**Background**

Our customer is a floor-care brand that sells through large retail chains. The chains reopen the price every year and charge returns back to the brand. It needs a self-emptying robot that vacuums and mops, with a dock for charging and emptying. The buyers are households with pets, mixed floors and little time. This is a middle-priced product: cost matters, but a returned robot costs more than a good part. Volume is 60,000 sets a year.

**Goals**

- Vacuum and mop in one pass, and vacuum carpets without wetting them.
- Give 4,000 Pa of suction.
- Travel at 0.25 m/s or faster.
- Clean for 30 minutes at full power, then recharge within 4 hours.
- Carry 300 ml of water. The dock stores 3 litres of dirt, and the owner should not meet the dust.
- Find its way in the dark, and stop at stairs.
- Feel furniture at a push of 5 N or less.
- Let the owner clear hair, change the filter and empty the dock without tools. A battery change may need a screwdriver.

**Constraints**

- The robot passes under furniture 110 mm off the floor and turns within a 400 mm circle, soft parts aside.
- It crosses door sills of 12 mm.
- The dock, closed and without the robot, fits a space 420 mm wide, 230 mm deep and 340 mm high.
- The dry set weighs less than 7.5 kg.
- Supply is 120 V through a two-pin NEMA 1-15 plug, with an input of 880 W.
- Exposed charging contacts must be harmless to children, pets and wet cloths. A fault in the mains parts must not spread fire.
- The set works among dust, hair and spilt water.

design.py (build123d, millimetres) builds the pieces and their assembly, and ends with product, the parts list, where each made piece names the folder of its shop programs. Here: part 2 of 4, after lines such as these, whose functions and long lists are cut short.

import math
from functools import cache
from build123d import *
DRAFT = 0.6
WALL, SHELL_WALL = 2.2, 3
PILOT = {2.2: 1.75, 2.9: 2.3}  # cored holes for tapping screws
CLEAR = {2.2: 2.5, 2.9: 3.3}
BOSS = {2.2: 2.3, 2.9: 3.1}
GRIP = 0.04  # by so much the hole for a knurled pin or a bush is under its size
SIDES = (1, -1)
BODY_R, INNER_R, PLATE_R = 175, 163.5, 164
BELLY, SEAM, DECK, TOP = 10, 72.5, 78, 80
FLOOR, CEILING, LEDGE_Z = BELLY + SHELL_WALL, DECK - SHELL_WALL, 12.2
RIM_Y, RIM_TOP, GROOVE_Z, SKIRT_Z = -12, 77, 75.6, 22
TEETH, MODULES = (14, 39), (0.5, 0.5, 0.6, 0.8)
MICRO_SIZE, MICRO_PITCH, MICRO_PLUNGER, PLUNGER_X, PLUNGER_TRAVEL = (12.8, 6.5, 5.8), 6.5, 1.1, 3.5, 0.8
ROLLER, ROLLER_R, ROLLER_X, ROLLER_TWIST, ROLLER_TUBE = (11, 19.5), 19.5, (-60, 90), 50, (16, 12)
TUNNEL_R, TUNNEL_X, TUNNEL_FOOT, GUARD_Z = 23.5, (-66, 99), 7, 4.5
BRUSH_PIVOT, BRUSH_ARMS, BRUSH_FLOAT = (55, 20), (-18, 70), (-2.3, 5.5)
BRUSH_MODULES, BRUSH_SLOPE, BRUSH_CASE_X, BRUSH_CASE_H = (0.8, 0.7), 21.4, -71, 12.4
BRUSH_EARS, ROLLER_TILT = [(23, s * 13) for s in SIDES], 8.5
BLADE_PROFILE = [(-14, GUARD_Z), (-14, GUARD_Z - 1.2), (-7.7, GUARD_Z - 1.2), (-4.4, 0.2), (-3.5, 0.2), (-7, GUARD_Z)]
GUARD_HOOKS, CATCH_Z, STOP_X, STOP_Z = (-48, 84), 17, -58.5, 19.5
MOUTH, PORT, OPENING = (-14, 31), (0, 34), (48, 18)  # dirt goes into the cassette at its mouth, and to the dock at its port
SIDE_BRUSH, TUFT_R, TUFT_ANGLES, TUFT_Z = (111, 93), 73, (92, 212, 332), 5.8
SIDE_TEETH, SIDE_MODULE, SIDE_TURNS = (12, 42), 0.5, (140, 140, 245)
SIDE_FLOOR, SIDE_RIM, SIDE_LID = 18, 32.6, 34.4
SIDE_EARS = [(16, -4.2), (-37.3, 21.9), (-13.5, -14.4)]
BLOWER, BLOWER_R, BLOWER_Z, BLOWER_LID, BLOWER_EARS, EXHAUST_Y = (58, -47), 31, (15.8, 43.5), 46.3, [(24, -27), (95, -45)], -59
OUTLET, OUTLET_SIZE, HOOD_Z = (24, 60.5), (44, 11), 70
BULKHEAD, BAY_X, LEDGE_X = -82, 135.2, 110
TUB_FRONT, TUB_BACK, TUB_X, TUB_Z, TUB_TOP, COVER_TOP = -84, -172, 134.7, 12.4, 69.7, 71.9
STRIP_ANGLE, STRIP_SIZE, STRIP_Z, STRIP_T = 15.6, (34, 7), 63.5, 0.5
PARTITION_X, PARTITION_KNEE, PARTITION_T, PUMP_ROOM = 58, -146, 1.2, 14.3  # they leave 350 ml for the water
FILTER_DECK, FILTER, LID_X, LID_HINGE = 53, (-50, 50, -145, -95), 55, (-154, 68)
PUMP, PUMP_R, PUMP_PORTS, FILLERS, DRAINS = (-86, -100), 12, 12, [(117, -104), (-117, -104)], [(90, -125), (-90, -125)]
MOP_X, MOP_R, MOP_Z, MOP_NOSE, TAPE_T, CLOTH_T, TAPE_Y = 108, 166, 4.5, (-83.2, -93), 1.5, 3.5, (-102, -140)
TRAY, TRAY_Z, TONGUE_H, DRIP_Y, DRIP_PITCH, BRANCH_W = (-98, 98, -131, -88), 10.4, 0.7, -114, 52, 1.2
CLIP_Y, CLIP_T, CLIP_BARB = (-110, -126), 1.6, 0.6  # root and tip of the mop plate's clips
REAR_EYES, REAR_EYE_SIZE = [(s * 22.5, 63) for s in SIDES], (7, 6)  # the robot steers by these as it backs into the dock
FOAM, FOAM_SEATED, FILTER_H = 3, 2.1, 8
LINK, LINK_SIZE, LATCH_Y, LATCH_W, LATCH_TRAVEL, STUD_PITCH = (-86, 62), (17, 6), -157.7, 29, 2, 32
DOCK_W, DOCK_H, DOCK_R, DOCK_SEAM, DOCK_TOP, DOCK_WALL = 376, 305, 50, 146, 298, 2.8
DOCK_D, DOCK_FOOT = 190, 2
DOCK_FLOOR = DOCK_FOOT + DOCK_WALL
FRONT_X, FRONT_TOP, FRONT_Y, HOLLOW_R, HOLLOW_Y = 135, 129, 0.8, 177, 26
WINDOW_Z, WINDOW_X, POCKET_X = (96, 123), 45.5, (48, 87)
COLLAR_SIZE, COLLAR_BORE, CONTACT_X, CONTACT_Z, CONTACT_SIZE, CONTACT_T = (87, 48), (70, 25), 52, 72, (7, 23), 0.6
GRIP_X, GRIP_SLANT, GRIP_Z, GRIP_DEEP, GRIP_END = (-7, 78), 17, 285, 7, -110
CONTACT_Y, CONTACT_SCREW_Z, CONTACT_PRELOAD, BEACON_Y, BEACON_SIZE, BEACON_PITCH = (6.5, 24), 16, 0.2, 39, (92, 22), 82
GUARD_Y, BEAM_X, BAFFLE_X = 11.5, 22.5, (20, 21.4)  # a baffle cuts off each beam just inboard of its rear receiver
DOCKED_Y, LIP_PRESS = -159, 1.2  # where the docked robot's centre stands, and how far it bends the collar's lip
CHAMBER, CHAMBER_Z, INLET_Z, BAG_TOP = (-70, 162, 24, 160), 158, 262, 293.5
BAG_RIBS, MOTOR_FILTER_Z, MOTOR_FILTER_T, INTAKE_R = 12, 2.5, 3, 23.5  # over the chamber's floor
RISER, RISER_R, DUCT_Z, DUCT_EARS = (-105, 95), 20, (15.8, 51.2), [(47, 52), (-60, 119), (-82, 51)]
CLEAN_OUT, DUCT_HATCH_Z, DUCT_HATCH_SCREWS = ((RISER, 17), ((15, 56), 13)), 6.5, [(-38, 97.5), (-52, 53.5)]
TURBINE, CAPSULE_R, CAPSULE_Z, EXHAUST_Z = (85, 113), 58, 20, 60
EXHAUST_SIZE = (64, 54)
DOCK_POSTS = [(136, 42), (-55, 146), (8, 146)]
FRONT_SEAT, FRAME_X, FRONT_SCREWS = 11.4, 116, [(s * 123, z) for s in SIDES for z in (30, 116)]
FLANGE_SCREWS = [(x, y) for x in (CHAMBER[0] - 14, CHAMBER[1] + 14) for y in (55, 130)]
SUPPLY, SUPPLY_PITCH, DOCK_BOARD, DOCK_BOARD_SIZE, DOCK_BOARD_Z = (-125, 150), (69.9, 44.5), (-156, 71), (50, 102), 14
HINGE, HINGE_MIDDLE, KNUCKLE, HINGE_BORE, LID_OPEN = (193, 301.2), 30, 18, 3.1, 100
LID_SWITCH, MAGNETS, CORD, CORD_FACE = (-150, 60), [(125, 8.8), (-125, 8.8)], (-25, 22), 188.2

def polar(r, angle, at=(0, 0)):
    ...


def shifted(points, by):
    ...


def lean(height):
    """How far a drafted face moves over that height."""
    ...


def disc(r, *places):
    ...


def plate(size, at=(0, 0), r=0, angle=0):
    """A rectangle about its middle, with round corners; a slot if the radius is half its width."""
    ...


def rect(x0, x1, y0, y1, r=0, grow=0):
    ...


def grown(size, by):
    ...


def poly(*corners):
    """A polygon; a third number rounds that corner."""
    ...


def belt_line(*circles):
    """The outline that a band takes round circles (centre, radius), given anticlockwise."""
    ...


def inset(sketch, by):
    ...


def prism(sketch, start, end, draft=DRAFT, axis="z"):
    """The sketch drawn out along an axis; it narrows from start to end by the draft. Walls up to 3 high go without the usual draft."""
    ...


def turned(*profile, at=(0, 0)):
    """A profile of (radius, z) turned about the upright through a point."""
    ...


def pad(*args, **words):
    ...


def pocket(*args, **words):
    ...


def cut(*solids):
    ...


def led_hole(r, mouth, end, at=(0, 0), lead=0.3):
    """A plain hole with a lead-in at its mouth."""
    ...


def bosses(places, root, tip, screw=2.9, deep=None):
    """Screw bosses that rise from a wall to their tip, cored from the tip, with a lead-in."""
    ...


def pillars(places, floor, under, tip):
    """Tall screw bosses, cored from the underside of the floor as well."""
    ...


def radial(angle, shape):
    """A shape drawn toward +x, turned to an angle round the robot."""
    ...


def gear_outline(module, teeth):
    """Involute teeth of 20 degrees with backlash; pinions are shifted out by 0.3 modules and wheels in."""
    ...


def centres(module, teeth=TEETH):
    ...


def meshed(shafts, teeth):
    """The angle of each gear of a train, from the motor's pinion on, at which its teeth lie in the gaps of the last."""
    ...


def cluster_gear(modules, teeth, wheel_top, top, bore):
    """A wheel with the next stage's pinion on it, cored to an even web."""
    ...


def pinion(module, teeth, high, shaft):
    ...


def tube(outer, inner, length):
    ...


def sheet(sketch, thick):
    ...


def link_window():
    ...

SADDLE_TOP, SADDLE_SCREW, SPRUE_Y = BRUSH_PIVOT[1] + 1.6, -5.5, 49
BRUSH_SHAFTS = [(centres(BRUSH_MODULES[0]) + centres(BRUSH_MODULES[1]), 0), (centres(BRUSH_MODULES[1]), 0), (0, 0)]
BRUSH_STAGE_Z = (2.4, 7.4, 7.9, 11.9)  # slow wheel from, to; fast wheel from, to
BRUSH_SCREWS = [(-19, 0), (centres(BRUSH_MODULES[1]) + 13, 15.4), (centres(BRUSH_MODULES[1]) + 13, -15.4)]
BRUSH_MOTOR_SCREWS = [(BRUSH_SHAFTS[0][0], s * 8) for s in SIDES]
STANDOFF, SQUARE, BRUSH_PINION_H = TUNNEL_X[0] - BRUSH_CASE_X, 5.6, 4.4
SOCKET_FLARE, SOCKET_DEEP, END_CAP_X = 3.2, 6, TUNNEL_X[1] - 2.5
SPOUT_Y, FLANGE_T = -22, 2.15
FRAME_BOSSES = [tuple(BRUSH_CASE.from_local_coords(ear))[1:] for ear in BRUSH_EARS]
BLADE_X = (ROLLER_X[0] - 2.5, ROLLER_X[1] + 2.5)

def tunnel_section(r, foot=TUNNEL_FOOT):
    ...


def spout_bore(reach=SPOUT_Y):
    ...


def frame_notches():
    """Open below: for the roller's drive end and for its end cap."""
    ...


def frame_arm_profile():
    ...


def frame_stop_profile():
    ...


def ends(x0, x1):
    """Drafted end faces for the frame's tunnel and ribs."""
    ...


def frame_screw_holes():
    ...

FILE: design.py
def make_brush_frame():
    (left, right), (y, z) = TUNNEL_X, ROLLER
    flange = poly((y, TUNNEL_FOOT), (42.7, TUNNEL_FOOT), (42.5, 18), (31.2, 28), (31, 45.6, 2), (22, 45.6), (y + 0.5, 41))
    with BuildPart() as frame:
        add(prism(tunnel_section(TUNNEL_R), left, right, 0, "x") & ends(left - 5, right))
        add(prism(flange, left, left + 3, 0, "x") & ends(left - 5, left + FLANGE_T))  # carries the gear case
        pad(plate(grown(OPENING, 2), MOUTH, 5), SPOUT_Y, y - 3, -DRAFT, "y")
        for x in BRUSH_ARMS:
            add(prism(frame_arm_profile(), x - 3, x + 3, 0, "x") & ends(x - 2.1, x + 2.1))
        add(prism(frame_stop_profile(), STOP_X - 2, STOP_X + 2, 0, "x") & ends(STOP_X - 1.4, STOP_X + 1.4))
        for x in GUARD_HOOKS:
            pad(rect(x - 4, x + 4, y - TUNNEL_R - 1.2, y + TUNNEL_R + 1.2), TUNNEL_FOOT, CATCH_Z)
        cut(prism(tunnel_section(TUNNEL_R - 2), left, right, 0, "x") & ends(left + 1.8, right - 2), spout_bore(), *frame_notches())
        pad(disc(BOSS[2.2], *FRAME_BOSSES), BRUSH_CASE_X, left + 0.5, -DRAFT, "x")
        cut(frame_screw_holes())
        pocket(disc((3 - GRIP) / 2, BRUSH_PIVOT), BRUSH_ARMS[0] - 3, BRUSH_ARMS[1] + 3, 0, "x")
    return frame.part


def brush_case_outline():
    return belt_line((BRUSH_SHAFTS[2], 16.6), (BRUSH_SHAFTS[1], 18.7)) + belt_line((BRUSH_SHAFTS[1], 18.7), (BRUSH_SHAFTS[0], 15.5))


def brush_case_ears():
    return [belt_line((BRUSH_SCREWS[0], 2.8), ((-14, 0), 4)), *[belt_line(((x, y), 2.8), ((x - 1, y * 0.8), 4)) for x, y in BRUSH_SCREWS[1:]]]


def make_brush_gear_case():
    with BuildPart() as case:
        pad(brush_case_outline() + brush_case_ears(), BRUSH_CASE_H, 0)
        pocket(inset(brush_case_outline(), 1.8), BRUSH_CASE_H, 1.9)
        add(turned((9.47, 0), (11.4, 0), (11.3, -STANDOFF), (9.9, -STANDOFF), (9.52, 0.4 - STANDOFF)))  # seat of the 6800 bearing
        pad(disc(2.8, BRUSH_SHAFTS[1]), 0, -4.3)
        pad(disc(2.8, BRUSH_SHAFTS[1]), 1.9, BRUSH_STAGE_Z[0] - 0.2)
        pad(disc(BOSS[2.2] + 1.3, *BRUSH_EARS) - disc(BOSS[2.2] + 0.1, *BRUSH_EARS), 0, -1.5, 3)  # locate it on the frame's bosses
        bosses(BRUSH_SCREWS, 1.9, BRUSH_CASE_H, 2.2)
        pocket(disc(8.6) + disc(5.05, BRUSH_SHAFTS[0]) + disc(1.4, *BRUSH_MOTOR_SCREWS) + disc(CLEAR[2.2] / 2, *BRUSH_EARS), 0, 1.9)
        cut(led_hole(1.5, BRUSH_STAGE_Z[0] - 0.2, -2.5, BRUSH_SHAFTS[1]))
    return case.part


def make_brush_gear_cover():
    top = BRUSH_CASE_H + 1.7
    with BuildPart() as cover:
        pad(brush_case_outline() + brush_case_ears(), BRUSH_CASE_H, top, 2)
        pad(disc(2.8, BRUSH_SHAFTS[1]), top, top + 0.8)
        pad(disc(2.8, BRUSH_SHAFTS[1]), BRUSH_CASE_H, BRUSH_STAGE_Z[3] + 0.2)
        cut(led_hole(1.5, BRUSH_STAGE_Z[3] + 0.2, top - 0.4, BRUSH_SHAFTS[1]))
        pocket(disc(CLEAR[2.2] / 2, *BRUSH_SCREWS), BRUSH_CASE_H, top)
    return cover.part


def make_brush_pinion():
    return pinion(BRUSH_MODULES[0], TEETH[0], BRUSH_PINION_H, 2.3)


def make_brush_gear():
    return cluster_gear(BRUSH_MODULES, TEETH, BRUSH_STAGE_Z[3] - BRUSH_STAGE_Z[2], BRUSH_STAGE_Z[3] - BRUSH_STAGE_Z[0], 3.15)


def make_roller_gear():
    low, high = BRUSH_STAGE_Z[:2]
    with BuildPart() as gear:
        pad(gear_outline(BRUSH_MODULES[1], TEETH[1]), low, high, 0)
        pad(disc(6.2), 0, low)
        add(turned((0, 0), (5.02, 0), (5.02, 0.3 - STANDOFF), (4.9, -STANDOFF), (0, -STANDOFF)))  # pressed into the bearing
        pocket(disc(10.5) - disc(5.5), high, low + 2)
        socket, throat = plate((SQUARE, SQUARE), r=1), SOCKET_FLARE - STANDOFF
        pocket(socket, throat, SOCKET_DEEP - STANDOFF)  # takes the roller's square end
        pocket(socket, throat, -STANDOFF, -ROLLER_TILT)  # flared, so that the roller tilts out
        pocket(disc(3.5), high, SOCKET_DEEP - STANDOFF + 2)
    return gear.part


# The roller's pieces lie along z, which is the robot's x.

def make_roller_tube():
    return tube(*ROLLER_TUBE, ROLLER_X[1] - ROLLER_X[0])


def twisted(section):
    """A section wound along the roller as a shallow V, which gathers dirt in the middle."""
    half = (ROLLER_X[1] - ROLLER_X[0]) / 2
    first = Solid.extrude_linear_with_rotation(section.face(), (0, 0, 0), (0, 0, half), ROLLER_TWIST)
    return first + first.mirror(Plane.XY.offset(half))


def make_roller_sleeve():
    with BuildPart() as sleeve:
        pad(disc(10), 0, ROLLER_X[1] - ROLLER_X[0], 0)
        blade = twisted(poly((9, -1.1), (ROLLER_R, -0.5), (ROLLER_R, 0.5), (9, 1.1)))
        add([radial(a - ROLLER_TWIST / 2, blade) for a in (0, 180)])
        pocket(disc(ROLLER_TUBE[0] / 2), 0, ROLLER_X[1] - ROLLER_X[0], 0)
    return sleeve.part


def make_bristle_row():
    with BuildPart() as row:
        add(twisted(poly((9.9, -1.2), (ROLLER_R, -2.6), (ROLLER_R, 2.6), (9.9, 1.2))))
        pocket(disc(10), -1, ROLLER_X[1] - ROLLER_X[0] + 1, 0)
    return row.part


def roller_plug():
    """The spigot that is solvent-bonded in the roller's tube, and the flange that keeps hair from the bearings."""
    return turned((0, -1.5), (12, -1.5), (12, 0), (5.97, 0), (5.9, 8), (4.2, 8), (4.1, 0.5), (0, 0.5))


def make_drive_plug():
    mouth, square = TUNNEL_X[0] - ROLLER_X[0], plate((SQUARE - 0.2, SQUARE - 0.2), r=1)
    shoulder, land, tip = mouth + 0.9, mouth - SOCKET_FLARE - 1.4, mouth - SOCKET_DEEP + 0.4
    with BuildPart() as plug:
        add(roller_plug())
        pad(disc(4.5), -1.5, shoulder)
        pad(square, shoulder, land)
        pad(inset(square, lean(shoulder - land)), land, tip, 25)  # it bears on a short land only, on which it can tilt
        pocket(disc(2.6), 0.5, shoulder + 1.8)
        pocket(disc(1), shoulder + 1.8, shoulder - 3.5)
    return plug.part


def make_idle_plug():
    with BuildPart() as plug:
        add(roller_plug())
        pad(disc(4.5), 0, 4.5, 0)
        pad(disc(3.4), -1.5, -2.8)
        pocket(disc((4 - GRIP) / 2), -2.8, 4.5, 0)
    return plug.part


def make_end_cap():
    """Along z as the roller is, with its foot toward -y."""
    foot, (start, wall, end) = TUNNEL_FOOT - ROLLER[1], (ROLLER_X[1] + 3, END_CAP_X, TUNNEL_X[1] + 1)
    with BuildPart() as cap:
        pad(disc(11) + rect(-11, 11, foot, 0), wall - 1.8, wall)
        pad(disc(6.9) + rect(-6.9, 6.9, foot, 0), wall, end)
        pad(disc(6), wall - 1.8, start)
        pocket(disc((8 - GRIP) / 2), start, start + 4, 0)  # seat of the bush
        pocket(disc(2.6), start + 4, end - 1.2)
        pocket(rect(-5, 5, foot + 1.8, -6, 1), end, wall)
    return cap.part


def guard_hook(s):
    """Section of a hook that snaps over the frame's lug, and lets go by its 45 degree back when the guard is pulled down."""
    face = ROLLER[0] + s * (TUNNEL_R + 1.3)
    return poly(*[(face + s * dy, z) for dy, z in ((0.12, TUNNEL_FOOT), (1.6, TUNNEL_FOOT), (1.3, CATCH_Z + 3.4), (0.3, CATCH_Z + 3.4), (-0.75, CATCH_Z + 1), (-0.75, CATCH_Z + 0.6), (0, CATCH_Z - 0.15))])


def hook_windows(top=TUNNEL_FOOT):
    return [prism(rect(x - 4.5, x + 4.5, ROLLER[0] + s * (TUNNEL_R + 1.42), ROLLER[0] + s * (TUNNEL_R - 1)), GUARD_Z, top, 0) for x in GUARD_HOOKS for s in SIDES]


def make_brush_guard():
    with BuildPart() as guard:
        pad(poly((-20.5, TUNNEL_FOOT), (-20.5, TUNNEL_FOOT - 1), (-18, GUARD_Z), (39, GUARD_Z), (44, TUNNEL_FOOT - 1), (44, TUNNEL_FOOT)), *TUNNEL_X, 0, "x")
        pocket(rect(*BLADE_X, ROLLER[0] - 17, ROLLER[0] + 17, 3), GUARD_Z, TUNNEL_FOOT)
        for x in GUARD_HOOKS:
            add([prism(guard_hook(s), x - 4, x + 4, 0, "x") & prism(rect(x - 3.6, x + 3.6, -50, 60), TUNNEL_FOOT, 30) for s in SIDES])
        pad(Sketch() + [plate((2, 3), (x, ROLLER[0] + s * 19.8)) for x in (TUNNEL_X[0] + 3, TUNNEL_X[1] - 3.2) for s in SIDES], TUNNEL_FOOT, TUNNEL_FOOT + 2.5, 3)  # locate it in the tunnel's corners
        cut(*hook_windows())
    return guard.part


def make_floor_blade():
    """A rubber lip behind the roller: it ramps the dirt up, and shuts the suction chamber at the back."""
    with BuildPart() as blade:
        pad(poly(*BLADE_PROFILE), *BLADE_X, 0, "x")
    return blade.part


def make_pivot_cap():
    with BuildPart() as cap:
        pad(rect(-4, 4, SADDLE_SCREW - 3.2, 3.6, 1), 0, 2)
        pocket(disc(CLEAR[2.9] / 2, (0, SADDLE_SCREW)), 0, 2)
    return cap.part


FOLDS, FOLD_PITCH, FOLD_Y = 6, 6, BULKHEAD + 4  # the bellows hinges at the bulkhead, so that the frame sinks by its own weight
BELLOWS = [(SPOUT_Y + 5, 2), *[(FOLD_Y + k * FOLD_PITCH / 2, 4.5 if k % 2 else 2) for k in range(2 * FOLDS, -1, -1)], (BULKHEAD - 0.4, 2)]  # y, and how far the bore stands off the opening


def bellows_body(wall):
    with BuildPart() as body:
        loft([Plane.XZ.offset(-y) * plate(grown(OPENING, by + wall), MOUTH, 3 + by + wall) for y, by in BELLOWS], ruled=True)
    return body.part


def make_bellows():
    with BuildPart() as bellows:
        add(bellows_body(1.3))
        cut(bellows_body(0))
    return bellows.part


# ---------------------------------------------------------------- side brush, about its own axis

SIDE_SHAFTS = [(0, 0)]
for side_turn in SIDE_TURNS:
    SIDE_SHAFTS.insert(0, polar(centres(SIDE_MODULE, SIDE_TEETH), side_turn, SIDE_SHAFTS[0]))
SIDE_GEAR_Z, SIDE_GEAR_H, SIDE_PINS, SIDE_PIN_TOP = (30, 26.5), 6.6, (14, 16), 33  # tops of the two cluster gears, and the lengths of their pins
SIDE_MOTOR_ANGLE, SIDE_PINION_H = 170, 3.6
SIDE_MOTOR_SCREWS = [polar(s * 8.5, SIDE_MOTOR_ANGLE, SIDE_SHAFTS[0]) for s in SIDES]
HUB_Z, HUB_LEDGE, SIDE_OUTPUT_Z = (3.5, 9.5), 5.3, (20, 23)


def side_outline():
    return belt_line((SIDE_SHAFTS[3], 13.2), (SIDE_SHAFTS[1], 13.2), (SIDE_SHAFTS[0], 12.6))


def side_ears():
    return [belt_line((ear, 3.3), ((ear[0] + (SIDE_SHAFTS[2][0] - ear[0]) / 4, ear[1] + (SIDE_SHAFTS[2][1] - ear[1]) / 4), 4)) for ear in SIDE_EARS]


def make_side_gear_case():
    floor = SIDE_FLOOR + 1.6
    with BuildPart() as case:
        pad(side_outline(), SIDE_RIM, SIDE_FLOOR)
        pad(Sketch() + side_ears(), SIDE_RIM, SIDE_RIM - 1.8)
        pocket(inset(side_outline(), 1.6), SIDE_RIM, floor)
        pad(disc(5.3), floor + 0.2, 12.5)  # the output shaft's plain bearing
        pocket(disc(3.62), floor + 0.2, 12.5)
        for at, top, length in zip(SIDE_SHAFTS[1:], SIDE_GEAR_Z, SIDE_PINS):
            pad(disc(2.2, at), top - SIDE_GEAR_H - 0.2, SIDE_PIN_TOP - length - 1.4, -DRAFT)
            cut(led_hole(1, top - SIDE_GEAR_H - 0.2, SIDE_PIN_TOP - length, at))
        pocket(disc(CLEAR[2.9] / 2, *SIDE_EARS), SIDE_RIM - 1.8, SIDE_RIM)
    return case.part


def make_side_gear_lid():
    with BuildPart() as lid:
        pad(side_outline() + side_ears(), SIDE_RIM, SIDE_LID, 2)
        for at, top in zip(SIDE_SHAFTS[1:], SIDE_GEAR_Z):
            pad(disc(2.15, at), top + 0.2, SIDE_RIM, -DRAFT)
            cut(led_hole(1, top + 0.2, SIDE_PIN_TOP + 0.2, at))
        add(turned((0, SIDE_RIM), (2.2, SIDE_RIM), (2.1, 23.2), (1.4, 23.2), (1.4, 20.5), (0, 20.5)))  # upper bearing of the output gear
        pocket(disc(3.25, SIDE_SHAFTS[0]) + disc(1.1, *SIDE_MOTOR_SCREWS) + disc(CLEAR[2.9] / 2, *SIDE_EARS), SIDE_RIM, SIDE_LID)
    return lid.part


def make_side_pinion():
    return pinion(SIDE_MODULE, SIDE_TEETH[0], SIDE_PINION_H, 2)


def make_side_gear():
    return cluster_gear((SIDE_MODULE, SIDE_MODULE), SIDE_TEETH, 3, SIDE_GEAR_H, 2.15)


def make_side_shaft_gear():
    """Its square end is split, and two barbs on it hold the brush's hub until that is pulled off."""
    turn, ledge = TUFT_ANGLES[0] - meshed(SIDE_SHAFTS, SIDE_TEETH)[3], HUB_LEDGE
    barb = [(2.1, ledge + 1), (2.1, ledge + 0.15), (2.5, ledge - 0.25), (2.5, ledge - 0.45), (1.9, HUB_Z[0] + 0.4)]
    with BuildPart() as gear:
        pad(gear_outline(SIDE_MODULE, SIDE_TEETH[1]), *SIDE_OUTPUT_Z, 0)
        pad(disc(3.53), SIDE_OUTPUT_Z[0], HUB_Z[1] + 0.2)
        pad(plate((4.4, 4.4), r=0.6, angle=turn), HUB_Z[1] + 0.2, ledge + 0.2, 0)
        add(radial(turn, prism(poly(*barb, *[(-x, z) for x, z in barb[::-1]]), -1.6, 1.6, 0, "y")))
        pocket(disc(1.5), SIDE_OUTPUT_Z[1], HUB_Z[1] + 4.4)
        pocket(plate((2, 8), angle=turn), HUB_Z[0], HUB_Z[1] + 2)  # lets the barbs spring in
    return gear.part


TUFT_D, TUFT_ROOT, HUB_ARM = 3.2, 13, 20


def side_hub_blank():
    with BuildPart() as hub:
        add(turned((0, HUB_Z[0]), (4.4, HUB_Z[0]), (12, TUFT_Z - 0.4), (12, TUFT_Z + 1), (4.5, TUFT_Z + 1), (4.4, HUB_Z[1]), (0, HUB_Z[1])))
        add([radial(120 * k, prism(disc(2.7, (0, TUFT_Z)), 10.5, HUB_ARM, 0, "x")) for k in range(3)])
        pocket(plate((4.6, 4.6), r=0.6), HUB_Z[1], HUB_LEDGE, 0)  # slips on the square shaft
        pocket(disc(3.3), HUB_Z[0], HUB_LEDGE)  # the shaft's barbs snap under this ledge
    return hub.part


def make_side_brush_hub():
    with BuildPart() as hub:
        add(side_hub_blank())
        cut(*[radial(120 * k, prism(disc(TUFT_D / 2, (0, TUFT_Z)), TUFT_ROOT, HUB_ARM, 0, "x")) for k in range(3)])
    return hub.part


def make_tuft():
    with BuildPart() as tuft:
        pad(disc(TUFT_D / 2 - 0.03, (0, TUFT_Z)), TUFT_ROOT + 1, HUB_ARM, 0, "x")
        with BuildSketch(Plane.YZ.offset(HUB_ARM)):
            with Locations((0, TUFT_Z)):
                Circle(TUFT_D / 2 - 0.03)
        with BuildSketch(Plane.YZ.offset(TUFT_R)):
            with Locations((0, 0.8)):
                Ellipse(3.7, 0.8)
        loft()
    return tuft.part


# ---------------------------------------------------------------- blower

def hood_outline(grow=0):
    x0, x1, y = OUTLET[0] - OUTLET_SIZE[0] / 2, OUTLET[0] + OUTLET_SIZE[0] / 2, BULKHEAD + 7.4
    return belt_line(((x0, y), 4 + grow), ((x1, y), 4 + grow), (BLOWER, 19 + grow))


def make_blower_cover():
    top = BLOWER_LID + 1.8
    with BuildPart() as cover:
        pad(Sketch() + [disc(26, BLOWER), hood_outline(), rect(BLOWER[0], 128, BULKHEAD + 2, EXHAUST_Y + 1.2, 1), *[belt_line((ear, 4), (BLOWER, 12)) for ear in BLOWER_EARS]], BLOWER_LID, top)
        pad(hood_outline(-1.9) - hood_outline(-3.2), top, top + 1.5)  # locates the hood
        pocket(disc(14.2, BLOWER) + disc(CLEAR[2.9] / 2, *BLOWER_EARS), BLOWER_LID, top)
    return cover.part


def hood_window(reach=BULKHEAD):
    return prism(plate(OUTLET_SIZE, OUTLET, 3), BULKHEAD + 6.5, reach, 0, "y")


def make_blower_hood():
    with BuildPart() as hood:
        pad(hood_outline(), BLOWER_LID + 1.8, HOOD_Z)
        pocket(hood_outline(-1.8), BLOWER_LID + 1.8, HOOD_Z - 1.8)
        cut(hood_window())
    return hood.part


def blower_foam_ring_outline():
    return disc(24) - disc(14)


def foam_gasket_outline():
    return plate(grown(OUTLET_SIZE, 4), r=7) - plate(OUTLET_SIZE, r=3)


def inlet_gasket_outline():
    return plate(grown(OPENING, 5.5), r=8.5) - plate(grown(OPENING, 1), r=4)


def muffler_outline():
    return plate((20, BLOWER_LID - FLOOR), r=1)


def make_blower_foam_ring():
    return sheet(blower_foam_ring_outline(), 4)


def make_foam_gasket():
    return sheet(foam_gasket_outline(), FOAM)


def make_foam_inlet_gasket():
    return sheet(inlet_gasket_outline(), FOAM)


def make_foam_muffler():
    return sheet(muffler_outline(), 10)


# ---------------------------------------------------------------- mop cassette: a dust room between two water chambers

def tub_body(by=0):
    """The tub's outside, or with a wall thickness the room inside it."""
    r = BODY_R - by
    round_wall = turned((0, TUB_Z + by), (r - 6.4 + by / 2, TUB_Z + by), (r - 0.55, SKIRT_Z + by / 4, 8 - by), (r, TUB_TOP), (0, TUB_TOP))
    return round_wall & prism(rect(-TUB_X, TUB_X, TUB_BACK, TUB_FRONT, 0, -by), TUB_TOP, TUB_Z)


def tub_outline(by=0):
    return disc(BODY_R - by) & rect(-TUB_X, TUB_X, TUB_BACK, TUB_FRONT, 0, -by)


def studs(at):
    return [(at[0] + s * STUD_PITCH / 2, at[1] + OPENING[1] / 2 + 7.5) for s in SIDES]


def tub_front_windows(reach=TUB_FRONT + 1):
    return prism(plate(OPENING, MOUTH, 3) + disc(1.3, *studs(MOUTH)) + plate(OUTLET_SIZE, OUTLET, 3) + link_window(), TUB_FRONT - 3.5, reach, 0, "y")


def tub_back_windows(reach=TUB_BACK - 1):
    return prism(plate(OPENING, PORT, 3) + disc(1.3, *studs(PORT)) + [plate(grown(REAR_EYE_SIZE, 0.1), at) for at in REAR_EYES], TUB_BACK + 3.5, reach, 0, "y")


def strip_slots(s, reach=-BODY_R - 2):
    legs = [polar(t * (STRIP_SIZE[0] - STRIP_T) / 2, STRIP_ANGLE, polar(BODY_R - 1.4, STRIP_ANGLE - 90)) for t in SIDES]
    return [prism(plate((1.7, STRIP_SIZE[1] + 0.1), (s * x, STRIP_Z)), y + 3, reach, 0, "y") for x, y in legs]


def latch_notch():
    return prism(rect(-LATCH_W / 2 - 0.2, LATCH_W / 2 + 0.2, TUB_BACK - 1, TUB_BACK + 3), LATCH_PAD - LATCH_TRAVEL, TUB_TOP + 1, -DRAFT)


def gasket_seat():
    """The filter lid's gasket lies on the front wall here."""
    return prism(rect(FILTER[0] - 3.3, FILTER[1] + 3.3, TUB_FRONT - 3, TUB_FRONT + 1), WELL_TOP, TUB_TOP + 1, -DRAFT)


LATCH_PAD, THUMB_W = 57.2, LATCH_W - 3
FILTER_Z, WELL_TOP = FILTER_DECK + 1.8 + FOAM_SEATED, TUB_TOP - FOAM_SEATED
PUMP_SPIGOTS = [(PUMP[0], PUMP[1] + s * PUMP_PORTS / 2) for s in SIDES]
DECK_LEDGES = [(s * (PARTITION_X - 1.3), y) for s in SIDES for y in (-92, -117, -142)]
DRIPS = [((k - 1.5) * DRIP_PITCH, DRIP_Y) for k in range(4)]
FILTER_PEGS = [(s * (FILTER[1] - 3.2), y) for s in SIDES for y in (FILTER[2] + 10, FILTER[3] - 10)]


def channel(r, *points):
    return Sketch() + [belt_line((a, r), (b, r)) for a, b in zip(points, points[1:])]


def suction_channel(grow=0):
    """It joins both water chambers to the pump's inlet."""
    return channel(2.5 + grow, *DRAINS, PUMP_SPIGOTS[1])


def drip_channel(grow=0):
    """From the pump's outlet it forks twice, into four narrow ways of one length, so that each drip gets a quarter."""
    r, outlet = BRANCH_W / 2, PUMP_SPIGOTS[0]
    top, fork = outlet[1], (outlet[1] + DRIP_Y) / 2
    runs = [(outlet[0], 0, top, top), (0, 0, top, fork), (-DRIP_PITCH, DRIP_PITCH, fork, fork)]
    runs += [run for s in SIDES for run in ((s * DRIP_PITCH, s * DRIP_PITCH, fork, DRIP_Y), (s * DRIP_PITCH / 2, s * DRIP_PITCH * 1.5, DRIP_Y, DRIP_Y))]
    return disc(1.5 + grow, outlet, *DRIPS) + [rect(*run, 0, r + grow) for run in runs]


def dust_room(by=0):
    """Between the middles of the partitions, which turn outward at the back so that the charging strips' slots stay dry."""
    half = [(PARTITION_X, 0), (PARTITION_X, PARTITION_KNEE), polar(60, -45, (PARTITION_X, PARTITION_KNEE))]
    return inset(poly(*half, *[(-x, y) for x, y in half[::-1]]), by)


def pump_pocket(grow=0):
    return rect(PUMP[0] - PUMP_ROOM, 0, PUMP[1] - PUMP_ROOM, 0, 2.8 + grow, grow)


def make_cassette_tub():
    floor = TUB_Z + 2
    with BuildPart() as tub:
        add(tub_body())
        add([radial(s * STRIP_ANGLE - 90, prism(rect(BODY_R - 2, BODY_R + 0.1, -19, 19), TUB_TOP, STRIP_Z - 5)) for s in SIDES])  # flats for the charging strips
        cut(tub_body(2))
        walls = [dust_room(-PARTITION_T / 2) - dust_room(PARTITION_T / 2)]
        walls.append((pump_pocket(PARTITION_T) - pump_pocket()) & rect(-200, -PARTITION_X, -200, TUB_FRONT))  # dry pocket for the pump
        add([prism(wall, TUB_TOP, floor - 0.5, -DRAFT) & tub_body(1) for wall in walls])
        pad(Sketch() + [plate((2.4, 1.2), at) for at in DECK_LEDGES], FILTER_DECK, floor, -DRAFT)
        pocket(rect(-PARTITION_X - 2, -PARTITION_X + 2, -100, -94), TUB_TOP, TUB_TOP - 10)  # for the leads of strips and receivers
        pocket(suction_channel(1.05) + drip_channel(1.05), TUB_Z, TUB_Z + TONGUE_H)  # the water tray's tongues are welded in here
        pocket(disc(2.2, *DRAINS) + disc(1.5, *PUMP_SPIGOTS), TUB_Z, floor)
        cut(tub_front_windows(), tub_back_windows(), latch_notch(), gasket_seat(), *strip_slots(1), *strip_slots(-1))
    return tub.part


LID_LUGS = [s * 36 for s in SIDES]
LATCH_GUIDE = (0, LATCH_Y + 2.6)

def make_filter_deck():
    """A narrow frame: with the lid up, the dust room lies open to be tipped out and wiped."""
    x0, x1, y0, _ = FILTER
    top, front = FILTER_DECK + 1.8, TUB_FRONT - 2.25
    with BuildPart() as deck:
        pad(tub_outline(2.25) & dust_room(PARTITION_T / 2 + 0.25), FILTER_DECK, top)
        pad(rect(x0 - 2.3, x1 + 2.3, y0 - 2.3, front) - rect(x0 - 0.5, x1 + 0.5, y0 - 0.5, 0), top, WELL_TOP)  # the clean air's well
        pocket(rect(*FILTER, 3, -3), FILTER_DECK, top)
        for x in LID_LUGS:
            pad(rect(x - 1.2, x + 1.2, LID_HINGE[0] - 3.6, LID_HINGE[0] + 3.6), top, TUB_TOP)
            pocket(plate((3.4, 8), (LID_HINGE[0], LID_HINGE[1] + 2.3), 1.7), x - 2, x + 2, 0, "x")
        pad(disc(1.8, LATCH_GUIDE), top, top + 5)  # for the latch's spring
        pad(Sketch() + [rect(s * (LATCH_W / 2 + 0.3), s * (LATCH_W / 2 + 2.1), TUB_BACK + 4.4, TUB_BACK + 8) for s in SIDES], top, TUB_TOP)  # with the tub's wall they guide the latch's wings
    return deck.part


def lid_room():
    return rect(-LID_X - 0.3, LID_X + 0.3, LID_HINGE[0] + 4.2, 0) + [rect(s * 23.6, s * (LID_LUGS[0] - 1.4), LID_HINGE[0] - 4, 0) for s in SIDES]


def make_cassette_cover():
    with BuildPart() as cover:
        pad(tub_outline(), TUB_TOP, COVER_TOP, 1)
        pad(disc(12, *FILLERS), TUB_TOP, TUB_TOP - 2)
        pad(tub_outline(2.1) - tub_outline(3.3) - rect(-105, 105, -200, 0), TUB_TOP, TUB_TOP - 1.5)  # locates it for welding
        pocket(disc(10.2, *FILLERS), COVER_TOP, TUB_TOP)
        pocket(disc(7, *FILLERS), TUB_TOP, TUB_TOP - 2)
        pocket(lid_room() + rect(-7.2, 7.2, -200, LATCH_Y + 1.7) + rect(-THUMB_W / 2, THUMB_W / 2, -200, LATCH_Y - 2.7), TUB_TOP, COVER_TOP)
    return cover.part


def make_filter_lid():
    y, z = LID_HINGE
    with BuildPart() as lid:
        pad(rect(-LID_X, LID_X, y + 5.8, TUB_FRONT, 1.5), TUB_TOP, COVER_TOP - 0.2)
        for s in SIDES:
            pad(poly((y - 1.6, z), (y + 1.6, z), (y + 2.4, TUB_TOP), (y + 7, TUB_TOP), (y + 7, COVER_TOP - 0.2), (y - 1.5, COVER_TOP - 0.2, 1.5)), s * 24, s * 34.4, 0, "x")
            pad(disc(1.6, LID_HINGE), s * 24, s * 39, 0, "x")
        runner = poly((FILTER[2], COVER_TOP - 0.3), (FILTER[2] + 3, SEAM - 0.35), (TUB_FRONT - 6, SEAM - 0.35), (TUB_FRONT - 1, COVER_TOP - 0.3))
        for s in SIDES:
            pad(runner, s * 28, s * 32, 0, "x")  # the top shell's ribs ride on it and hold the lid shut
        pad(disc(1.9, *FILTER_PEGS), TUB_TOP, FILTER_Z + FILTER_H)  # they hold the filter on its gasket
        pad(disc(1.3, *FILTER_PEGS), FILTER_Z + FILTER_H, FILTER_Z + FILTER_H - 3)  # the filter is pushed on these, and swings up with the lid
        pocket(plate((30, 6), (0, TUB_FRONT - 7), 3), COVER_TOP, COVER_TOP - 1)  # finger nick
    return lid.part


def filter_gasket_outline():
    return rect(*FILTER, 0, 0.4) - rect(*FILTER, 1, -4)


def well_gasket_outline():
    x0, x1, y0, _ = FILTER
    return rect(x0 - 3, x1 + 3, y0 - 3, TUB_FRONT) - rect(x0, x1, y0, TUB_FRONT - 3)


def make_foam_filter_gasket():
    return sheet(filter_gasket_outline(), FOAM)


def make_foam_well_gasket():
    return sheet(well_gasket_outline(), FOAM)


def thumb_notch():
    return prism(rect(-THUMB_W / 2, THUMB_W / 2, TUB_BACK - 3, TUB_BACK + 2.4), TUB_TOP, LATCH_PAD + 3.8)


def make_latch():
    """A slider with a pocket for the thumb, which presses its floor down to free the barb, and pulls the cassette out by its lip."""
    back, half, floor = TUB_BACK - 0.6, LATCH_W / 2, LATCH_PAD + 1.8
    barb = poly((LATCH_Y - 2.5, TUB_TOP), (LATCH_Y + 1.5, TUB_TOP), (LATCH_Y + 1.45, COVER_TOP), (LATCH_Y - 1.5, 73.7), (LATCH_Y - 2.45, 73.7))
    with BuildPart() as latch:
        pad(rect(-half, half, back, LATCH_Y - 0.7) + rect(-half - 2, half + 2, TUB_BACK + 2.3, TUB_BACK + 4.3) + disc(4.2, LATCH_GUIDE), TUB_TOP, LATCH_PAD)  # its wings slide on the wall
        pocket(rect(-THUMB_W / 2, THUMB_W / 2, back + 1.5, LATCH_Y - 2.5, 1), TUB_TOP, floor)
        cut(thumb_notch())
        pocket(disc(2.8, LATCH_GUIDE), LATCH_PAD, TUB_TOP - 3)
        add(prism(barb, -8, 8, 0, "x") & prism(rect(-7, 7, -200, 0), TUB_TOP, 75))
    return latch.part


def make_flap():
    """It hangs by two studs over an opening, and suction lifts it."""
    with BuildPart() as flap:
        pad(rect(-OPENING[0] / 2 - 2.5, OPENING[0] / 2 + 2.5, -OPENING[1] / 2 - 2.5, OPENING[1] / 2 + 10.5, 3), -1, 0)
        pad(plate(grown(OPENING, -1.2), r=2), 0, 2, 5)  # so thick that suction can't draw it through
        add([turned((0, 0), (1.3, 0), (1.3, 2.1), (1.8, 2.1), (1.8, 2.4), (1, 3.6), (0, 3.6), at=at) for at in studs((0, 0))])
    return flap.part


def make_fill_plug():
    """One for each water chamber, so that neither traps air."""
    with BuildPart() as plug:
        add(turned((0, COVER_TOP), (10, COVER_TOP), (10, TUB_TOP), (7.25, TUB_TOP), (7.25, TUB_TOP - 2), (7.7, TUB_TOP - 2.3), (6.6, TUB_TOP - 4.5), (5, TUB_TOP - 4.5), (5, TUB_TOP), (0, TUB_TOP)))
        pocket(plate((9, 4), (0, -5.5), 2), COVER_TOP, COVER_TOP - 1)
        pocket(disc(0.4), COVER_TOP, TUB_TOP)  # lets air in as the pump draws
    return plug.part


def make_water_tray():
    """Welded under the tub by a tongue all round each channel, so that water reaches the drips only through the pump."""
    top = TUB_Z + TONGUE_H
    with BuildPart() as tray:
        pad(rect(*TRAY, 3), TRAY_Z, TRAY_Z + 1)
        pad(rect(TRAY[0] + 1.5, TRAY[1] - 1.5, *TRAY[2:], 3), TRAY_Z + 1, TUB_Z)  # leaves a ledge at each end for the mop plate's clips
        pad(suction_channel(1) + drip_channel(1), TUB_Z, top)
        pocket(suction_channel(), top, TRAY_Z + 1)
        pocket(drip_channel(), top, top - BRANCH_W)
        pocket(disc(1.5, *DRIPS), top, TRAY_Z)
    return tray.part


def mop_outline(by=0, front=MOP_NOSE[0]):
    return disc(MOP_R - by) & rect(-MOP_X, MOP_X, -200, front, 6 - by, -by)


def clip_slots(top=MOP_Z + 1.8):
    """They free the clips from the mop plate's floor."""
    x, (root, tip) = TRAY[1] + 0.15, CLIP_Y
    return [prism(rect(s * (x - 2), s * (x + CLIP_T + 1.6), root, tip - 1.6), MOP_Z, top, 0) for s in SIDES]


def make_mop_plate():
    """It clips on the water tray, and is pulled off with its cloth for carpet. Its nose is a ramp for sills."""
    floor, x, (root, tip), ledge = MOP_Z + 1.8, TRAY[1] + 0.15, CLIP_Y, TRAY_Z + 1
    ramp = lambda up: prism(poly((MOP_NOSE[1], MOP_Z + up), (MOP_NOSE[0] + 1, BELLY + 0.5 + up), (MOP_NOSE[0] + 1, 20), (-200, 20), (-200, MOP_Z + up)), -200, 200, 0, "x")
    barb = [(x + 0.5, ledge - 0.2), (x, ledge - 0.15), (x - 0.15 - CLIP_BARB, ledge + 0.45), (x - 0.15 - CLIP_BARB, ledge + 0.55), (x, TUB_Z - 0.1), (x + 0.5, TUB_Z - 0.1)]
    with BuildPart() as carrier:
        add(prism(mop_outline(), TUB_Z, MOP_Z) & ramp(0))
        cut(prism(mop_outline(1.8), TUB_Z, floor) & ramp(1.8), *clip_slots())
        for s in SIDES:
            pad(rect(s * x, s * (MOP_X - 1), root, root + 2), floor - 0.5, TUB_Z - 0.1)
            pad(rect(s * x, s * (x + CLIP_T), root + 1, tip), TUB_Z - 0.1, MOP_Z)
            add(prism(poly(*[(s * a, z) for a, z in barb]), tip + 0.3, tip + 6, 0, "y"))
        pad(rect(-80, 80, TRAY[2] - 1.6, TRAY[2] - 0.2), floor - 0.5, TUB_Z)  # takes the cloth's drag
        pad(disc(4.3, *DRIPS), floor, TRAY_Z - 0.2)
        pocket(disc(2.9, *DRIPS), TRAY_Z - 0.2, MOP_Z)
    return carrier.part


def cloth_outline():
    return mop_outline(1, MOP_NOSE[1])


def make_mop_cloth():
    """It reaches 0.5 below the tyres, so the floor presses its pile."""
    return sheet(cloth_outline(), CLOTH_T)


STRIP_LEG, STRIP_GRIP, STRIP_TAB = 6.5, 2.9, 3.9


def folded_strip(deep, gap):
    (length, high), t = STRIP_SIZE, STRIP_T
    section = rect(-length / 2, length / 2, -deep - t, t, 2 * t) - rect(-length / 2 + t, length / 2 - t, -deep, 0, t)
    return prism(section - gap, -high / 2, high / 2, 0, "y")


def charging_strip_blank():
    with BuildPart() as blank:
        add(folded_strip(10, rect(-20, 20, -20, -STRIP_LEG)))
    return blank.part


def make_charging_strip():
    """Its face lies on z = 0; its legs pass through the tub's wall and are folded over behind it."""
    reach = STRIP_SIZE[0] / 2 - STRIP_TAB
    with BuildPart() as strip:
        add(folded_strip(STRIP_GRIP, rect(-reach, reach, -20, -1)))
    return strip.part


# ---------------------------------------------------------------- dock

def dock_outline(by=0):
    return rect(-DOCK_W / 2, DOCK_W / 2, 0, DOCK_D, DOCK_R - by, -by)


TOP_IN = lean(DOCK_TOP - DOCK_SEAM)
CAPSULE_SCREWS = [polar(44, a, TURBINE) for a in (30, 150, 270)]
SUPPLY_SCREWS = shifted([(s * SUPPLY_PITCH[0] / 2, t * SUPPLY_PITCH[1] / 2) for s in SIDES for t in SIDES], SUPPLY)
DOCK_BOARD_OUTLINE = [(-DOCK_BOARD_SIZE[0] / 2, -29), (-10, -DOCK_BOARD_SIZE[1] / 2), *[(s * DOCK_BOARD_SIZE[0] / 2, t * DOCK_BOARD_SIZE[1] / 2) for s, t in ((1, -1), (1, 1), (-1, 1))]]
DOCK_BOARD_HOLES = [(20.5, -46.5), (-20.5, -25), (20.5, 46.5), (-20.5, 46.5)]
CHAMBER_FLOOR, LID_INSIDE, PAN_Z = CHAMBER_Z + SHELL_WALL, DOCK_H - SHELL_WALL, DUCT_Z[0] - 0.6
FRAME_TOP, FRAME_BACK = FRONT_TOP + 2.6, FRONT_SEAT + 2
REAR_WALL = DOCK_D - DOCK_WALL - lean(DOCK_SEAM - EXHAUST_Z)  # its inner face, at the exhaust


def front_outline(grow=0, foot=DOCK_FLOOR):
    x, top = FRONT_X + grow, FRONT_TOP + grow
    return poly((-x, foot), (x, foot), (x, top, 8 + grow), (-x, top, 8 + grow))


def front_opening(reach=-1):
    """The recess that the dock's front is set into, and the window and screw holes in the frame behind it."""
    recess = prism(front_outline(0.25), FRONT_SEAT, -1, -DRAFT, "y") & prism(rect(-200, 200, -10, 20), DOCK_FLOOR, DOCK_SEAM, 0)
    window = rect(-FRAME_X, FRAME_X, DOCK_FLOOR, FRONT_TOP - 3.2) + disc(CLEAR[2.9] / 2, *FRONT_SCREWS)
    return recess + prism(window, FRAME_BACK + 1.6, reach, 0, "y")


def rear_openings(reach=DOCK_D + 1):
    vents = [plate((EXHAUST_SIZE[0] - 4, 3.6), (TURBINE[0], EXHAUST_Z + k * 6), 1.8) for k in range(-4, 5)]
    return prism(Sketch() + [*vents, disc(5.55, CORD) & plate((12, 10), CORD)], DOCK_D - DOCK_WALL - 2.1, reach, 0, "y") + prism(disc(7.6, CORD), CORD_FACE, reach, 0, "y")


def hollow(grow=0):
    return disc(HOLLOW_R + grow, (0, HOLLOW_Y - HOLLOW_R))


def clean_out(grow=0):
    return belt_line(*[(at, r + grow) for at, r in CLEAN_OUT])


def duct_hatch_outline(grow=0):
    return clean_out(4.7 + grow) + belt_line(*[(at, 4.5 + grow) for at in DUCT_HATCH_SCREWS])


def make_dock_base():
    with BuildPart() as base:
        pad(dock_outline(), DOCK_SEAM, DOCK_FOOT)
        chamfer(base.edges().group_by(Axis.Z)[0], 0.8)
        pocket(dock_outline(DOCK_WALL), DOCK_SEAM, DOCK_FLOOR)
        pocket(dock_outline(DOCK_WALL / 2), DOCK_SEAM, DOCK_SEAM - 2.5)  # rebate for the upper housing
        add(prism(rect(-FRONT_X - 2.3, FRONT_X + 2.3, 0, FRAME_BACK), FRAME_TOP, DOCK_FLOOR - 0.5, -DRAFT) & prism(dock_outline(1), DOCK_SEAM, DOCK_FOOT))  # takes a kick on the front
        cut(front_opening(), rear_openings())
        seat = DUCT_HATCH_Z + FOAM_SEATED  # the duct is cleaned out from below, through a collar that is walled off from the mains
        pad(duct_hatch_outline(2.4), seat + WALL, DOCK_FLOOR - 0.5, -DRAFT)
        pad(clean_out(2.4), PAN_Z, seat + WALL, -DRAFT)
        pocket(duct_hatch_outline(0.3), seat, DOCK_FOOT, -DRAFT)
        pocket(clean_out(0.2), PAN_Z, seat, -DRAFT)
        pad(disc(BOSS[2.9], *DUCT_HATCH_SCREWS), seat, DUCT_HATCH_Z)
        pad(disc(BOSS[2.9], *DUCT_HATCH_SCREWS), seat + WALL, PAN_Z)
        pocket(disc(PILOT[2.9] / 2, *DUCT_HATCH_SCREWS), DUCT_HATCH_Z, PAN_Z, 0.5)
        pocket(hollow(), DOCK_FOOT, DOCK_FLOOR)
        pad(disc(7.6, *DOCK_POSTS), DOCK_SEAM, DOCK_FLOOR, -DRAFT)
        pocket(disc(5.6, *DOCK_POSTS), DOCK_SEAM - 2.2, DOCK_FOOT, -DRAFT)
        pocket(disc(CLEAR[2.9] / 2, *DOCK_POSTS), DOCK_SEAM - 2.2, DOCK_SEAM)
        pillars(DUCT_EARS, DOCK_FLOOR, DOCK_FOOT, DUCT_Z[1] - 2)
        bosses(CAPSULE_SCREWS, DOCK_FLOOR, CAPSULE_Z)
        bosses(SUPPLY_SCREWS + shifted(DOCK_BOARD_HOLES, DOCK_BOARD), DOCK_FLOOR, DOCK_BOARD_Z)
    return base.part


def grip_outline(left, grow=0):
    """The finger recess under the lid, seen from the front; the lid's tab fills it to the left."""
    top = DOCK_TOP + 1
    return poly((left - grow, GRIP_Z - grow), (GRIP_X[1] + grow / 2, GRIP_Z - grow, 8 + grow), (GRIP_X[1] + GRIP_SLANT + 1.5 * grow, top), (left - 1 - grow, top))


def chamber_outline(grow=0):
    return rect(*CHAMBER, 12 + grow, grow)


def make_dock_housing():
    under = DOCK_TOP - DOCK_WALL
    front = lambda y: prism(rect(-200, 200, -10, y), DOCK_TOP + 1, 270, 1)
    outside = prism(dock_outline(), DOCK_SEAM, DOCK_TOP)
    with BuildPart() as housing:
        add(outside)
        fillet(housing.edges().group_by(Axis.Z)[-1], 0.6)
        pad(dock_outline(DOCK_WALL / 2 + 0.15), DOCK_SEAM, DOCK_SEAM - 2.3)
        pocket(dock_outline(DOCK_WALL), DOCK_SEAM - 2.3, under)
        add(prism(grip_outline(GRIP_END, DOCK_WALL), 0, 20, 0, "y") & front(GRIP_DEEP + TOP_IN + DOCK_WALL) & outside)
        cut(prism(grip_outline(GRIP_END), -1, 20, 0, "y") & front(GRIP_DEEP + TOP_IN))
        pocket(chamber_outline(SHELL_WALL + 0.4) + disc(2.5, LID_SWITCH), under, DOCK_TOP)
        pad(disc(4.6, *MAGNETS), under, under - 1.8)
        pocket(disc(3.08, *MAGNETS), DOCK_TOP, DOCK_TOP - 3, 0)
        bosses(FLANGE_SCREWS + HINGE_SCREWS, under, under - 7)
        pocket(disc(PILOT[2.9] / 2, *FLANGE_SCREWS, *HINGE_SCREWS), under, DOCK_TOP)
        for s in SIDES:
            pad(plate((10, 1.6), (LID_SWITCH[0] - PLUNGER_X, LID_SWITCH[1] + s * (MICRO_SIZE[2] / 2 + 0.8))), under, under - 3)  # holds the lid switch
    return housing.part


KNUCKLE_PITCH = KNUCKLE + 0.3
CHAMBER_LUGS, LID_KNUCKLES = ([HINGE_MIDDLE + k * KNUCKLE_PITCH for k in range(-n, n + 1, 2)] for n in (5, 4))
HINGE_SCREWS = [(x, CHAMBER[3] + 16) for x in CHAMBER_LUGS[1:-1]]  # they lead the open lid's pull into the housing


PIN_SEATS = [CHAMBER_LUGS[0] - KNUCKLE / 6, CHAMBER_LUGS[-1] + KNUCKLE / 6]  # beyond these the end lugs are closed all round, and grip the pins


def hinge_holes(x0, x1, d):
    return prism(disc(d / 2, HINGE), x0, x1, 0, "x")


def hinge_blades(knuckles, d, up):
    """The hinge's long bore needs no long core: blades form it, in each knuckle one from above between two from below."""
    third = KNUCKLE / 6
    spans = [(x - third, x + third) for x in knuckles] if up else [(x + s * third, x + s * (3 * third + 0.15)) for x in knuckles for s in SIDES]
    spans = [span for span in spans if PIN_SEATS[0] < sum(span) / 2 < PIN_SEATS[1]]
    return [hinge_holes(a, b, d) + prism(rect(a, b, HINGE[0] - d / 2, HINGE[0] + d / 2), HINGE[1], HINGE[1] + (4 if up else -4), -DRAFT) for a, b in spans]


def lid_notch(x):
    return prism(rect(x - KNUCKLE / 2 - 0.4, x + KNUCKLE / 2 + 0.4, DOCK_D - 7, DOCK_D), DOCK_TOP + 0.3, LID_INSIDE - 0.4, 1)


def make_dock_lid():
    foot, inside, (y, z), half = DOCK_TOP + 0.3, LID_INSIDE, HINGE, KNUCKLE / 2
    tab = poly((GRIP_END + 0.6, GRIP_Z + 0.4), (GRIP_X[0], GRIP_Z + 0.4, 8), (GRIP_X[0] + GRIP_SLANT + 2, foot), (GRIP_END, foot))
    knuckle = poly((DOCK_D - 5.5, foot), (y + 9.6, foot), (y + 9.5, z - 0.6), (y + 2.5, z + 3.4, 3), (DOCK_D - 5.5, z + 3.4))  # its tail stops the open lid, past centre
    with BuildPart() as lid:
        pad(dock_outline(TOP_IN), foot, DOCK_H)
        fillet(lid.edges().group_by(Axis.Z)[-1], 4.5)
        pocket(dock_outline(TOP_IN + SHELL_WALL), foot, inside, 12)
        add(prism(tab, 0, 10, 0, "y") & prism(rect(-200, 200, TOP_IN, TOP_IN + WALL), foot, GRIP_Z))
        cut(*[lid_notch(x) for x in CHAMBER_LUGS])
        add([prism(knuckle, x - half - 1, x + half + 1, 0, "x") & prism(rect(x - half, x + half, 180, 210), foot, DOCK_H) for x in LID_KNUCKLES])
        pad(Sketch() + [rect(x + k * 2.6 - 0.9, x + k * 2.6 + 0.9, CHAMBER[3] + 11, DOCK_D - 5) for x in LID_KNUCKLES for k in (-3, -1, 1, 3)], inside, foot)
        cut(*[blade for up in (True, False) for blade in hinge_blades(LID_KNUCKLES, HINGE_BORE + 0.1, up)])
        # ribs in the chamber's mouth carry the suction on the lid, and prop the chamber's rim
        cells = [rect(x - 10.2, x + 10.2, 0, 200) for x in range(CHAMBER[0] + 11, CHAMBER[1], 22)]
        pad(chamber_outline(-0.6) - (chamber_outline(-2.3) & (Sketch() + cells)), inside, BAG_TOP + 0.5)
        pocket(disc(4, *FLANGE_SCREWS, *HINGE_SCREWS), inside, inside + 0.9)  # clears the screws' heads
        pad(disc(4.5, *MAGNETS), DOCK_TOP, inside + 0.5, -DRAFT)
        pocket(disc(3.08, *MAGNETS), DOCK_TOP, DOCK_TOP + 3.2, 0)
        pad(disc(1.6, LID_SWITCH), inside, DOCK_TOP - DOCK_WALL + MICRO_PLUNGER)  # presses the lid switch
    return lid.part


def inlet_hole(reach=CHAMBER[0] - 5):
    return prism(disc(18.1, (RISER[1], INLET_Z)) + rect(RISER[1] - 1.6, RISER[1] + 1.6, INLET_Z, INLET_Z + 20), CHAMBER[0] + 2, reach, 0, "x")


FILTER_POSTS = [polar(17, 120 * k) for k in range(3)]


def make_bag_chamber():
    top, floor, (y, z), half = DOCK_TOP + 2, CHAMBER_FLOOR, HINGE, KNUCKLE / 2
    with BuildPart() as chamber:
        pad(chamber_outline(SHELL_WALL), DOCK_TOP, CHAMBER_Z)
        pad(Sketch() + [chamber_outline(10), *[belt_line((at, 5), ((at[0] - math.copysign(8, at[0]), at[1]), 8)) for at in FLANGE_SCREWS]], DOCK_TOP, top)
        lug = poly((y - 3.4, DOCK_TOP), (y + 3.4, DOCK_TOP), (y + 3.3, z + 3.3, 3), (y - 3.3, z + 3.3, 3))
        for x in CHAMBER_LUGS:
            pad(rect(x - half + 0.1, x + half - 0.1, CHAMBER[3] + 5.3, y), DOCK_TOP, z + 0.1)  # as high as the pin, so that it takes the lid's pull straight
            add(prism(lug, x - half - 1, x + half + 1, 0, "x") & prism(rect(x - half, x + half, 180, 210), DOCK_TOP, DOCK_H))
        cut(*[blade for up in (True, False) for blade in hinge_blades(CHAMBER_LUGS, HINGE_BORE, up)], *[hinge_holes(x, x - s * KNUCKLE, HINGE_BORE) for x, s in zip(PIN_SEATS, SIDES)])
        pocket(chamber_outline(), top, floor)
        pocket(disc(3.1, *HINGE_SCREWS), top, z + 0.1)
        pocket(disc(CLEAR[2.9] / 2, *FLANGE_SCREWS, *HINGE_SCREWS), DOCK_TOP, top)
        # the motor filter lies on spokes over the intake
        spokes = lambda wide: Sketch() + [plate((71, wide), TURBINE, 0, 60 * k) for k in range(3)]
        pocket(disc(INTAKE_R, TURBINE) - disc(5, TURBINE) - spokes(3.4), CHAMBER_Z, floor)
        pad(spokes(1.4), floor, floor + MOTOR_FILTER_Z)
        pad(disc(36.8, TURBINE) - disc(35.2, TURBINE), floor, floor + MOTOR_FILTER_Z + MOTOR_FILTER_T)
        # ribs and pegs keep the bag off the filter, floor and walls, so that it breathes all round
        ribs = [plate((26, 1.7), at) for at in ((x, y) for x in range(-46, 150, 38) for y in range(40, 150, 26)) if math.dist(at, TURBINE) > 51]
        pad(disc(1.5, *shifted(FILTER_POSTS, TURBINE)) + disc(1.5, *[polar(36, 15 + 30 * k, TURBINE) for k in range(12)]) + ribs, floor, floor + BAG_RIBS)
        wall_ribs = Sketch() + [plate((1.2, 3.4), (x, y)) for x in range(-44, 150, 30) for y in (CHAMBER[2] + 0.1, CHAMBER[3] - 0.1)]
        add(prism(wall_ribs, BAG_TOP - 10, floor, -0.5) & prism(chamber_outline(1), DOCK_TOP, CHAMBER_Z))
        bosses(DOCK_POSTS, CHAMBER_Z, DOCK_SEAM, deep=12.4)
        cut(inlet_hole())
    return chamber.part


def front_pockets():
    pockets = [rect(s * POCKET_X[0], s * POCKET_X[1], WINDOW_Z[0], WINDOW_Z[1] - 0.5) for s in SIDES]
    return [(p, HOLLOW_Y + 5) for p in pockets] + [(rect(-WINDOW_X, WINDOW_X, WINDOW_Z[0], WINDOW_Z[1] - 0.5), HOLLOW_Y + 2)]


BEACON_Z = sum(WINDOW_Z) / 2
BEACON_HOLES = [(s * BEACON_PITCH / 2, 0) for s in SIDES]
PORT_BORE, PORT_Y, SHOULDER_Z = grown(COLLAR_BORE, 2), 44, 45.5


def port_spigot(grow=0):
    return plate(grown(PORT_BORE, 2 + grow), PORT, 9 + grow)


def bay(grow):
    """The hollow that the robot backs into."""
    return prism(hollow(grow), -30, 140, 0) & prism(rect(-120, 120, -30, WINDOW_Z[1] + grow), FRONT_Y, 40, DRAFT, "y")


def make_dock_front():
    back, foot = FRONT_Y + WALL, DOCK_FLOOR + 0.1
    with BuildPart() as front:
        pad(front_outline(0, foot), FRONT_SEAT, FRONT_Y, DRAFT, "y")  # its rim bears on the base's frame
        pocket(front_outline(-WALL, 0), FRONT_SEAT, back, 1, "y")
        pad(disc(BOSS[2.9], *FRONT_SCREWS), FRONT_SEAT, back - 0.5, -DRAFT, "y")
        pocket(disc(PILOT[2.9] / 2, *FRONT_SCREWS), FRONT_SEAT, back, 0.5, "y")
        add(bay(WALL) & prism(rect(-120, 120, foot, 140), FRONT_Y, 40, DRAFT, "y"))
        for outline, deep in front_pockets():
            pad(inset(outline, -1.8), deep + 2, FRONT_Y + 1, -DRAFT, "y")
        pad(port_spigot() + rect(-PORT_BORE[0] / 2 - 2, PORT_BORE[0] / 2 + 2, PORT[1], SHOULDER_Z - 0.15), PORT_Y, HOLLOW_Y - 6, -DRAFT, "y")  # the duct's lid closes on its shoulders
        for s in SIDES:
            pad(disc(BOSS[2.2] + 0.3, (s * CONTACT_X, CONTACT_SCREW_Z)), CONTACT_Y[1] + 2, 15, -DRAFT, "y")
            pad(plate((5, 1.4), (s * CONTACT_X, CONTACT_Z - 20)), CONTACT_Y[1] + 2 + CONTACT_PRELOAD, 15, -DRAFT, "y")  # the contact's leaf presses on it
        pad(disc(BOSS[2.2], *shifted(BEACON_HOLES, (0, BEACON_Z))), BEACON_Y, HOLLOW_Y + 3, -DRAFT, "y")
        cut(bay(0))
        for outline, deep in front_pockets():
            pocket(outline, deep, 0, -DRAFT, "y")
        for s in SIDES:
            pad(plate((14, 33), (s * (CONTACT_X + 2), CONTACT_Z), 6), GUARD_Y, 20.5, -DRAFT, "y")
            pocket(plate((CONTACT_SIZE[0] + 0.8, CONTACT_SIZE[1] + 2), (s * CONTACT_X, CONTACT_Z + 0.6), 0.5), GUARD_Y, 26, -DRAFT, "y")  # the nose rises as it is pressed in
            pocket(plate((10, 29), (s * (CONTACT_X + 2), CONTACT_Z), 4), GUARD_Y + 2, 26, -DRAFT, "y")
            pocket(disc(PILOT[2.2] / 2, (s * CONTACT_X, CONTACT_SCREW_Z)), CONTACT_Y[1] + 2, CONTACT_Y[1] - 4.9, 0.5, "y")
        pocket(disc(PILOT[2.2] / 2, *shifted(BEACON_HOLES, (0, BEACON_Z))), BEACON_Y, BEACON_Y - 7, 0.5, "y")
        baffles = [rect(s * BAFFLE_X[0], s * BAFFLE_X[1], WINDOW_Z[0] - 1, WINDOW_Z[1]) for s in SIDES]
        pocket(rect(-36, 36, WINDOW_Z[0] + 2, WINDOW_Z[1] - 5, 2) - baffles, HOLLOW_Y + 2, HOLLOW_Y + 4, axis="y")
        pad(Sketch() + baffles, HOLLOW_Y + 4, BEACON_Y - 0.3, DRAFT, "y")
        pocket(plate(PORT_BORE, PORT, 7), HOLLOW_Y - 7, PORT_Y, -DRAFT, "y")
    return front.part


def window_outline():
    return plate((2 * WINDOW_X - 0.4, WINDOW_Z[1] - WINDOW_Z[0] - 0.9), r=1)


def make_dock_window():
    return sheet(window_outline(), 2)


def collar_lip(wall):
    """A funnel round the robot's emptying flap."""
    return prism(plate(grown((73, 32.4), wall), (0, PORT[1] + 3), 6 + wall), 20, 8, -15, "y")


def make_port_collar():
    """Its thin lip is cut to the robot's back, and seals with the little push that the wheels give."""
    docked = Pos(0, DOCKED_Y) * Rot(0, 0, 180) * tub_body(LIP_PRESS)
    between = prism(hollow() - hollow(-7), 0, 80, 0)
    with BuildPart() as collar:
        add(prism(plate(COLLAR_SIZE, PORT, 10), HOLLOW_Y, 10, 1, "y") & between)
        add(prism(plate((COLLAR_BORE[0], 10), (0, PORT[1] - COLLAR_SIZE[1] / 2 - 0.5)), HOLLOW_Y, 10, 1, "y") & prism(hollow() - hollow(-4), 0, 80, 0))  # skirt
        add(collar_lip(0.9) - collar_lip(0) - docked)
        pocket(plate(COLLAR_BORE, PORT, 5), HOLLOW_Y, 10, -DRAFT, "y")
    return collar.part


CONTACT_R, CONTACT_LEG, CONTACT_TAIL = 2, 10, 5
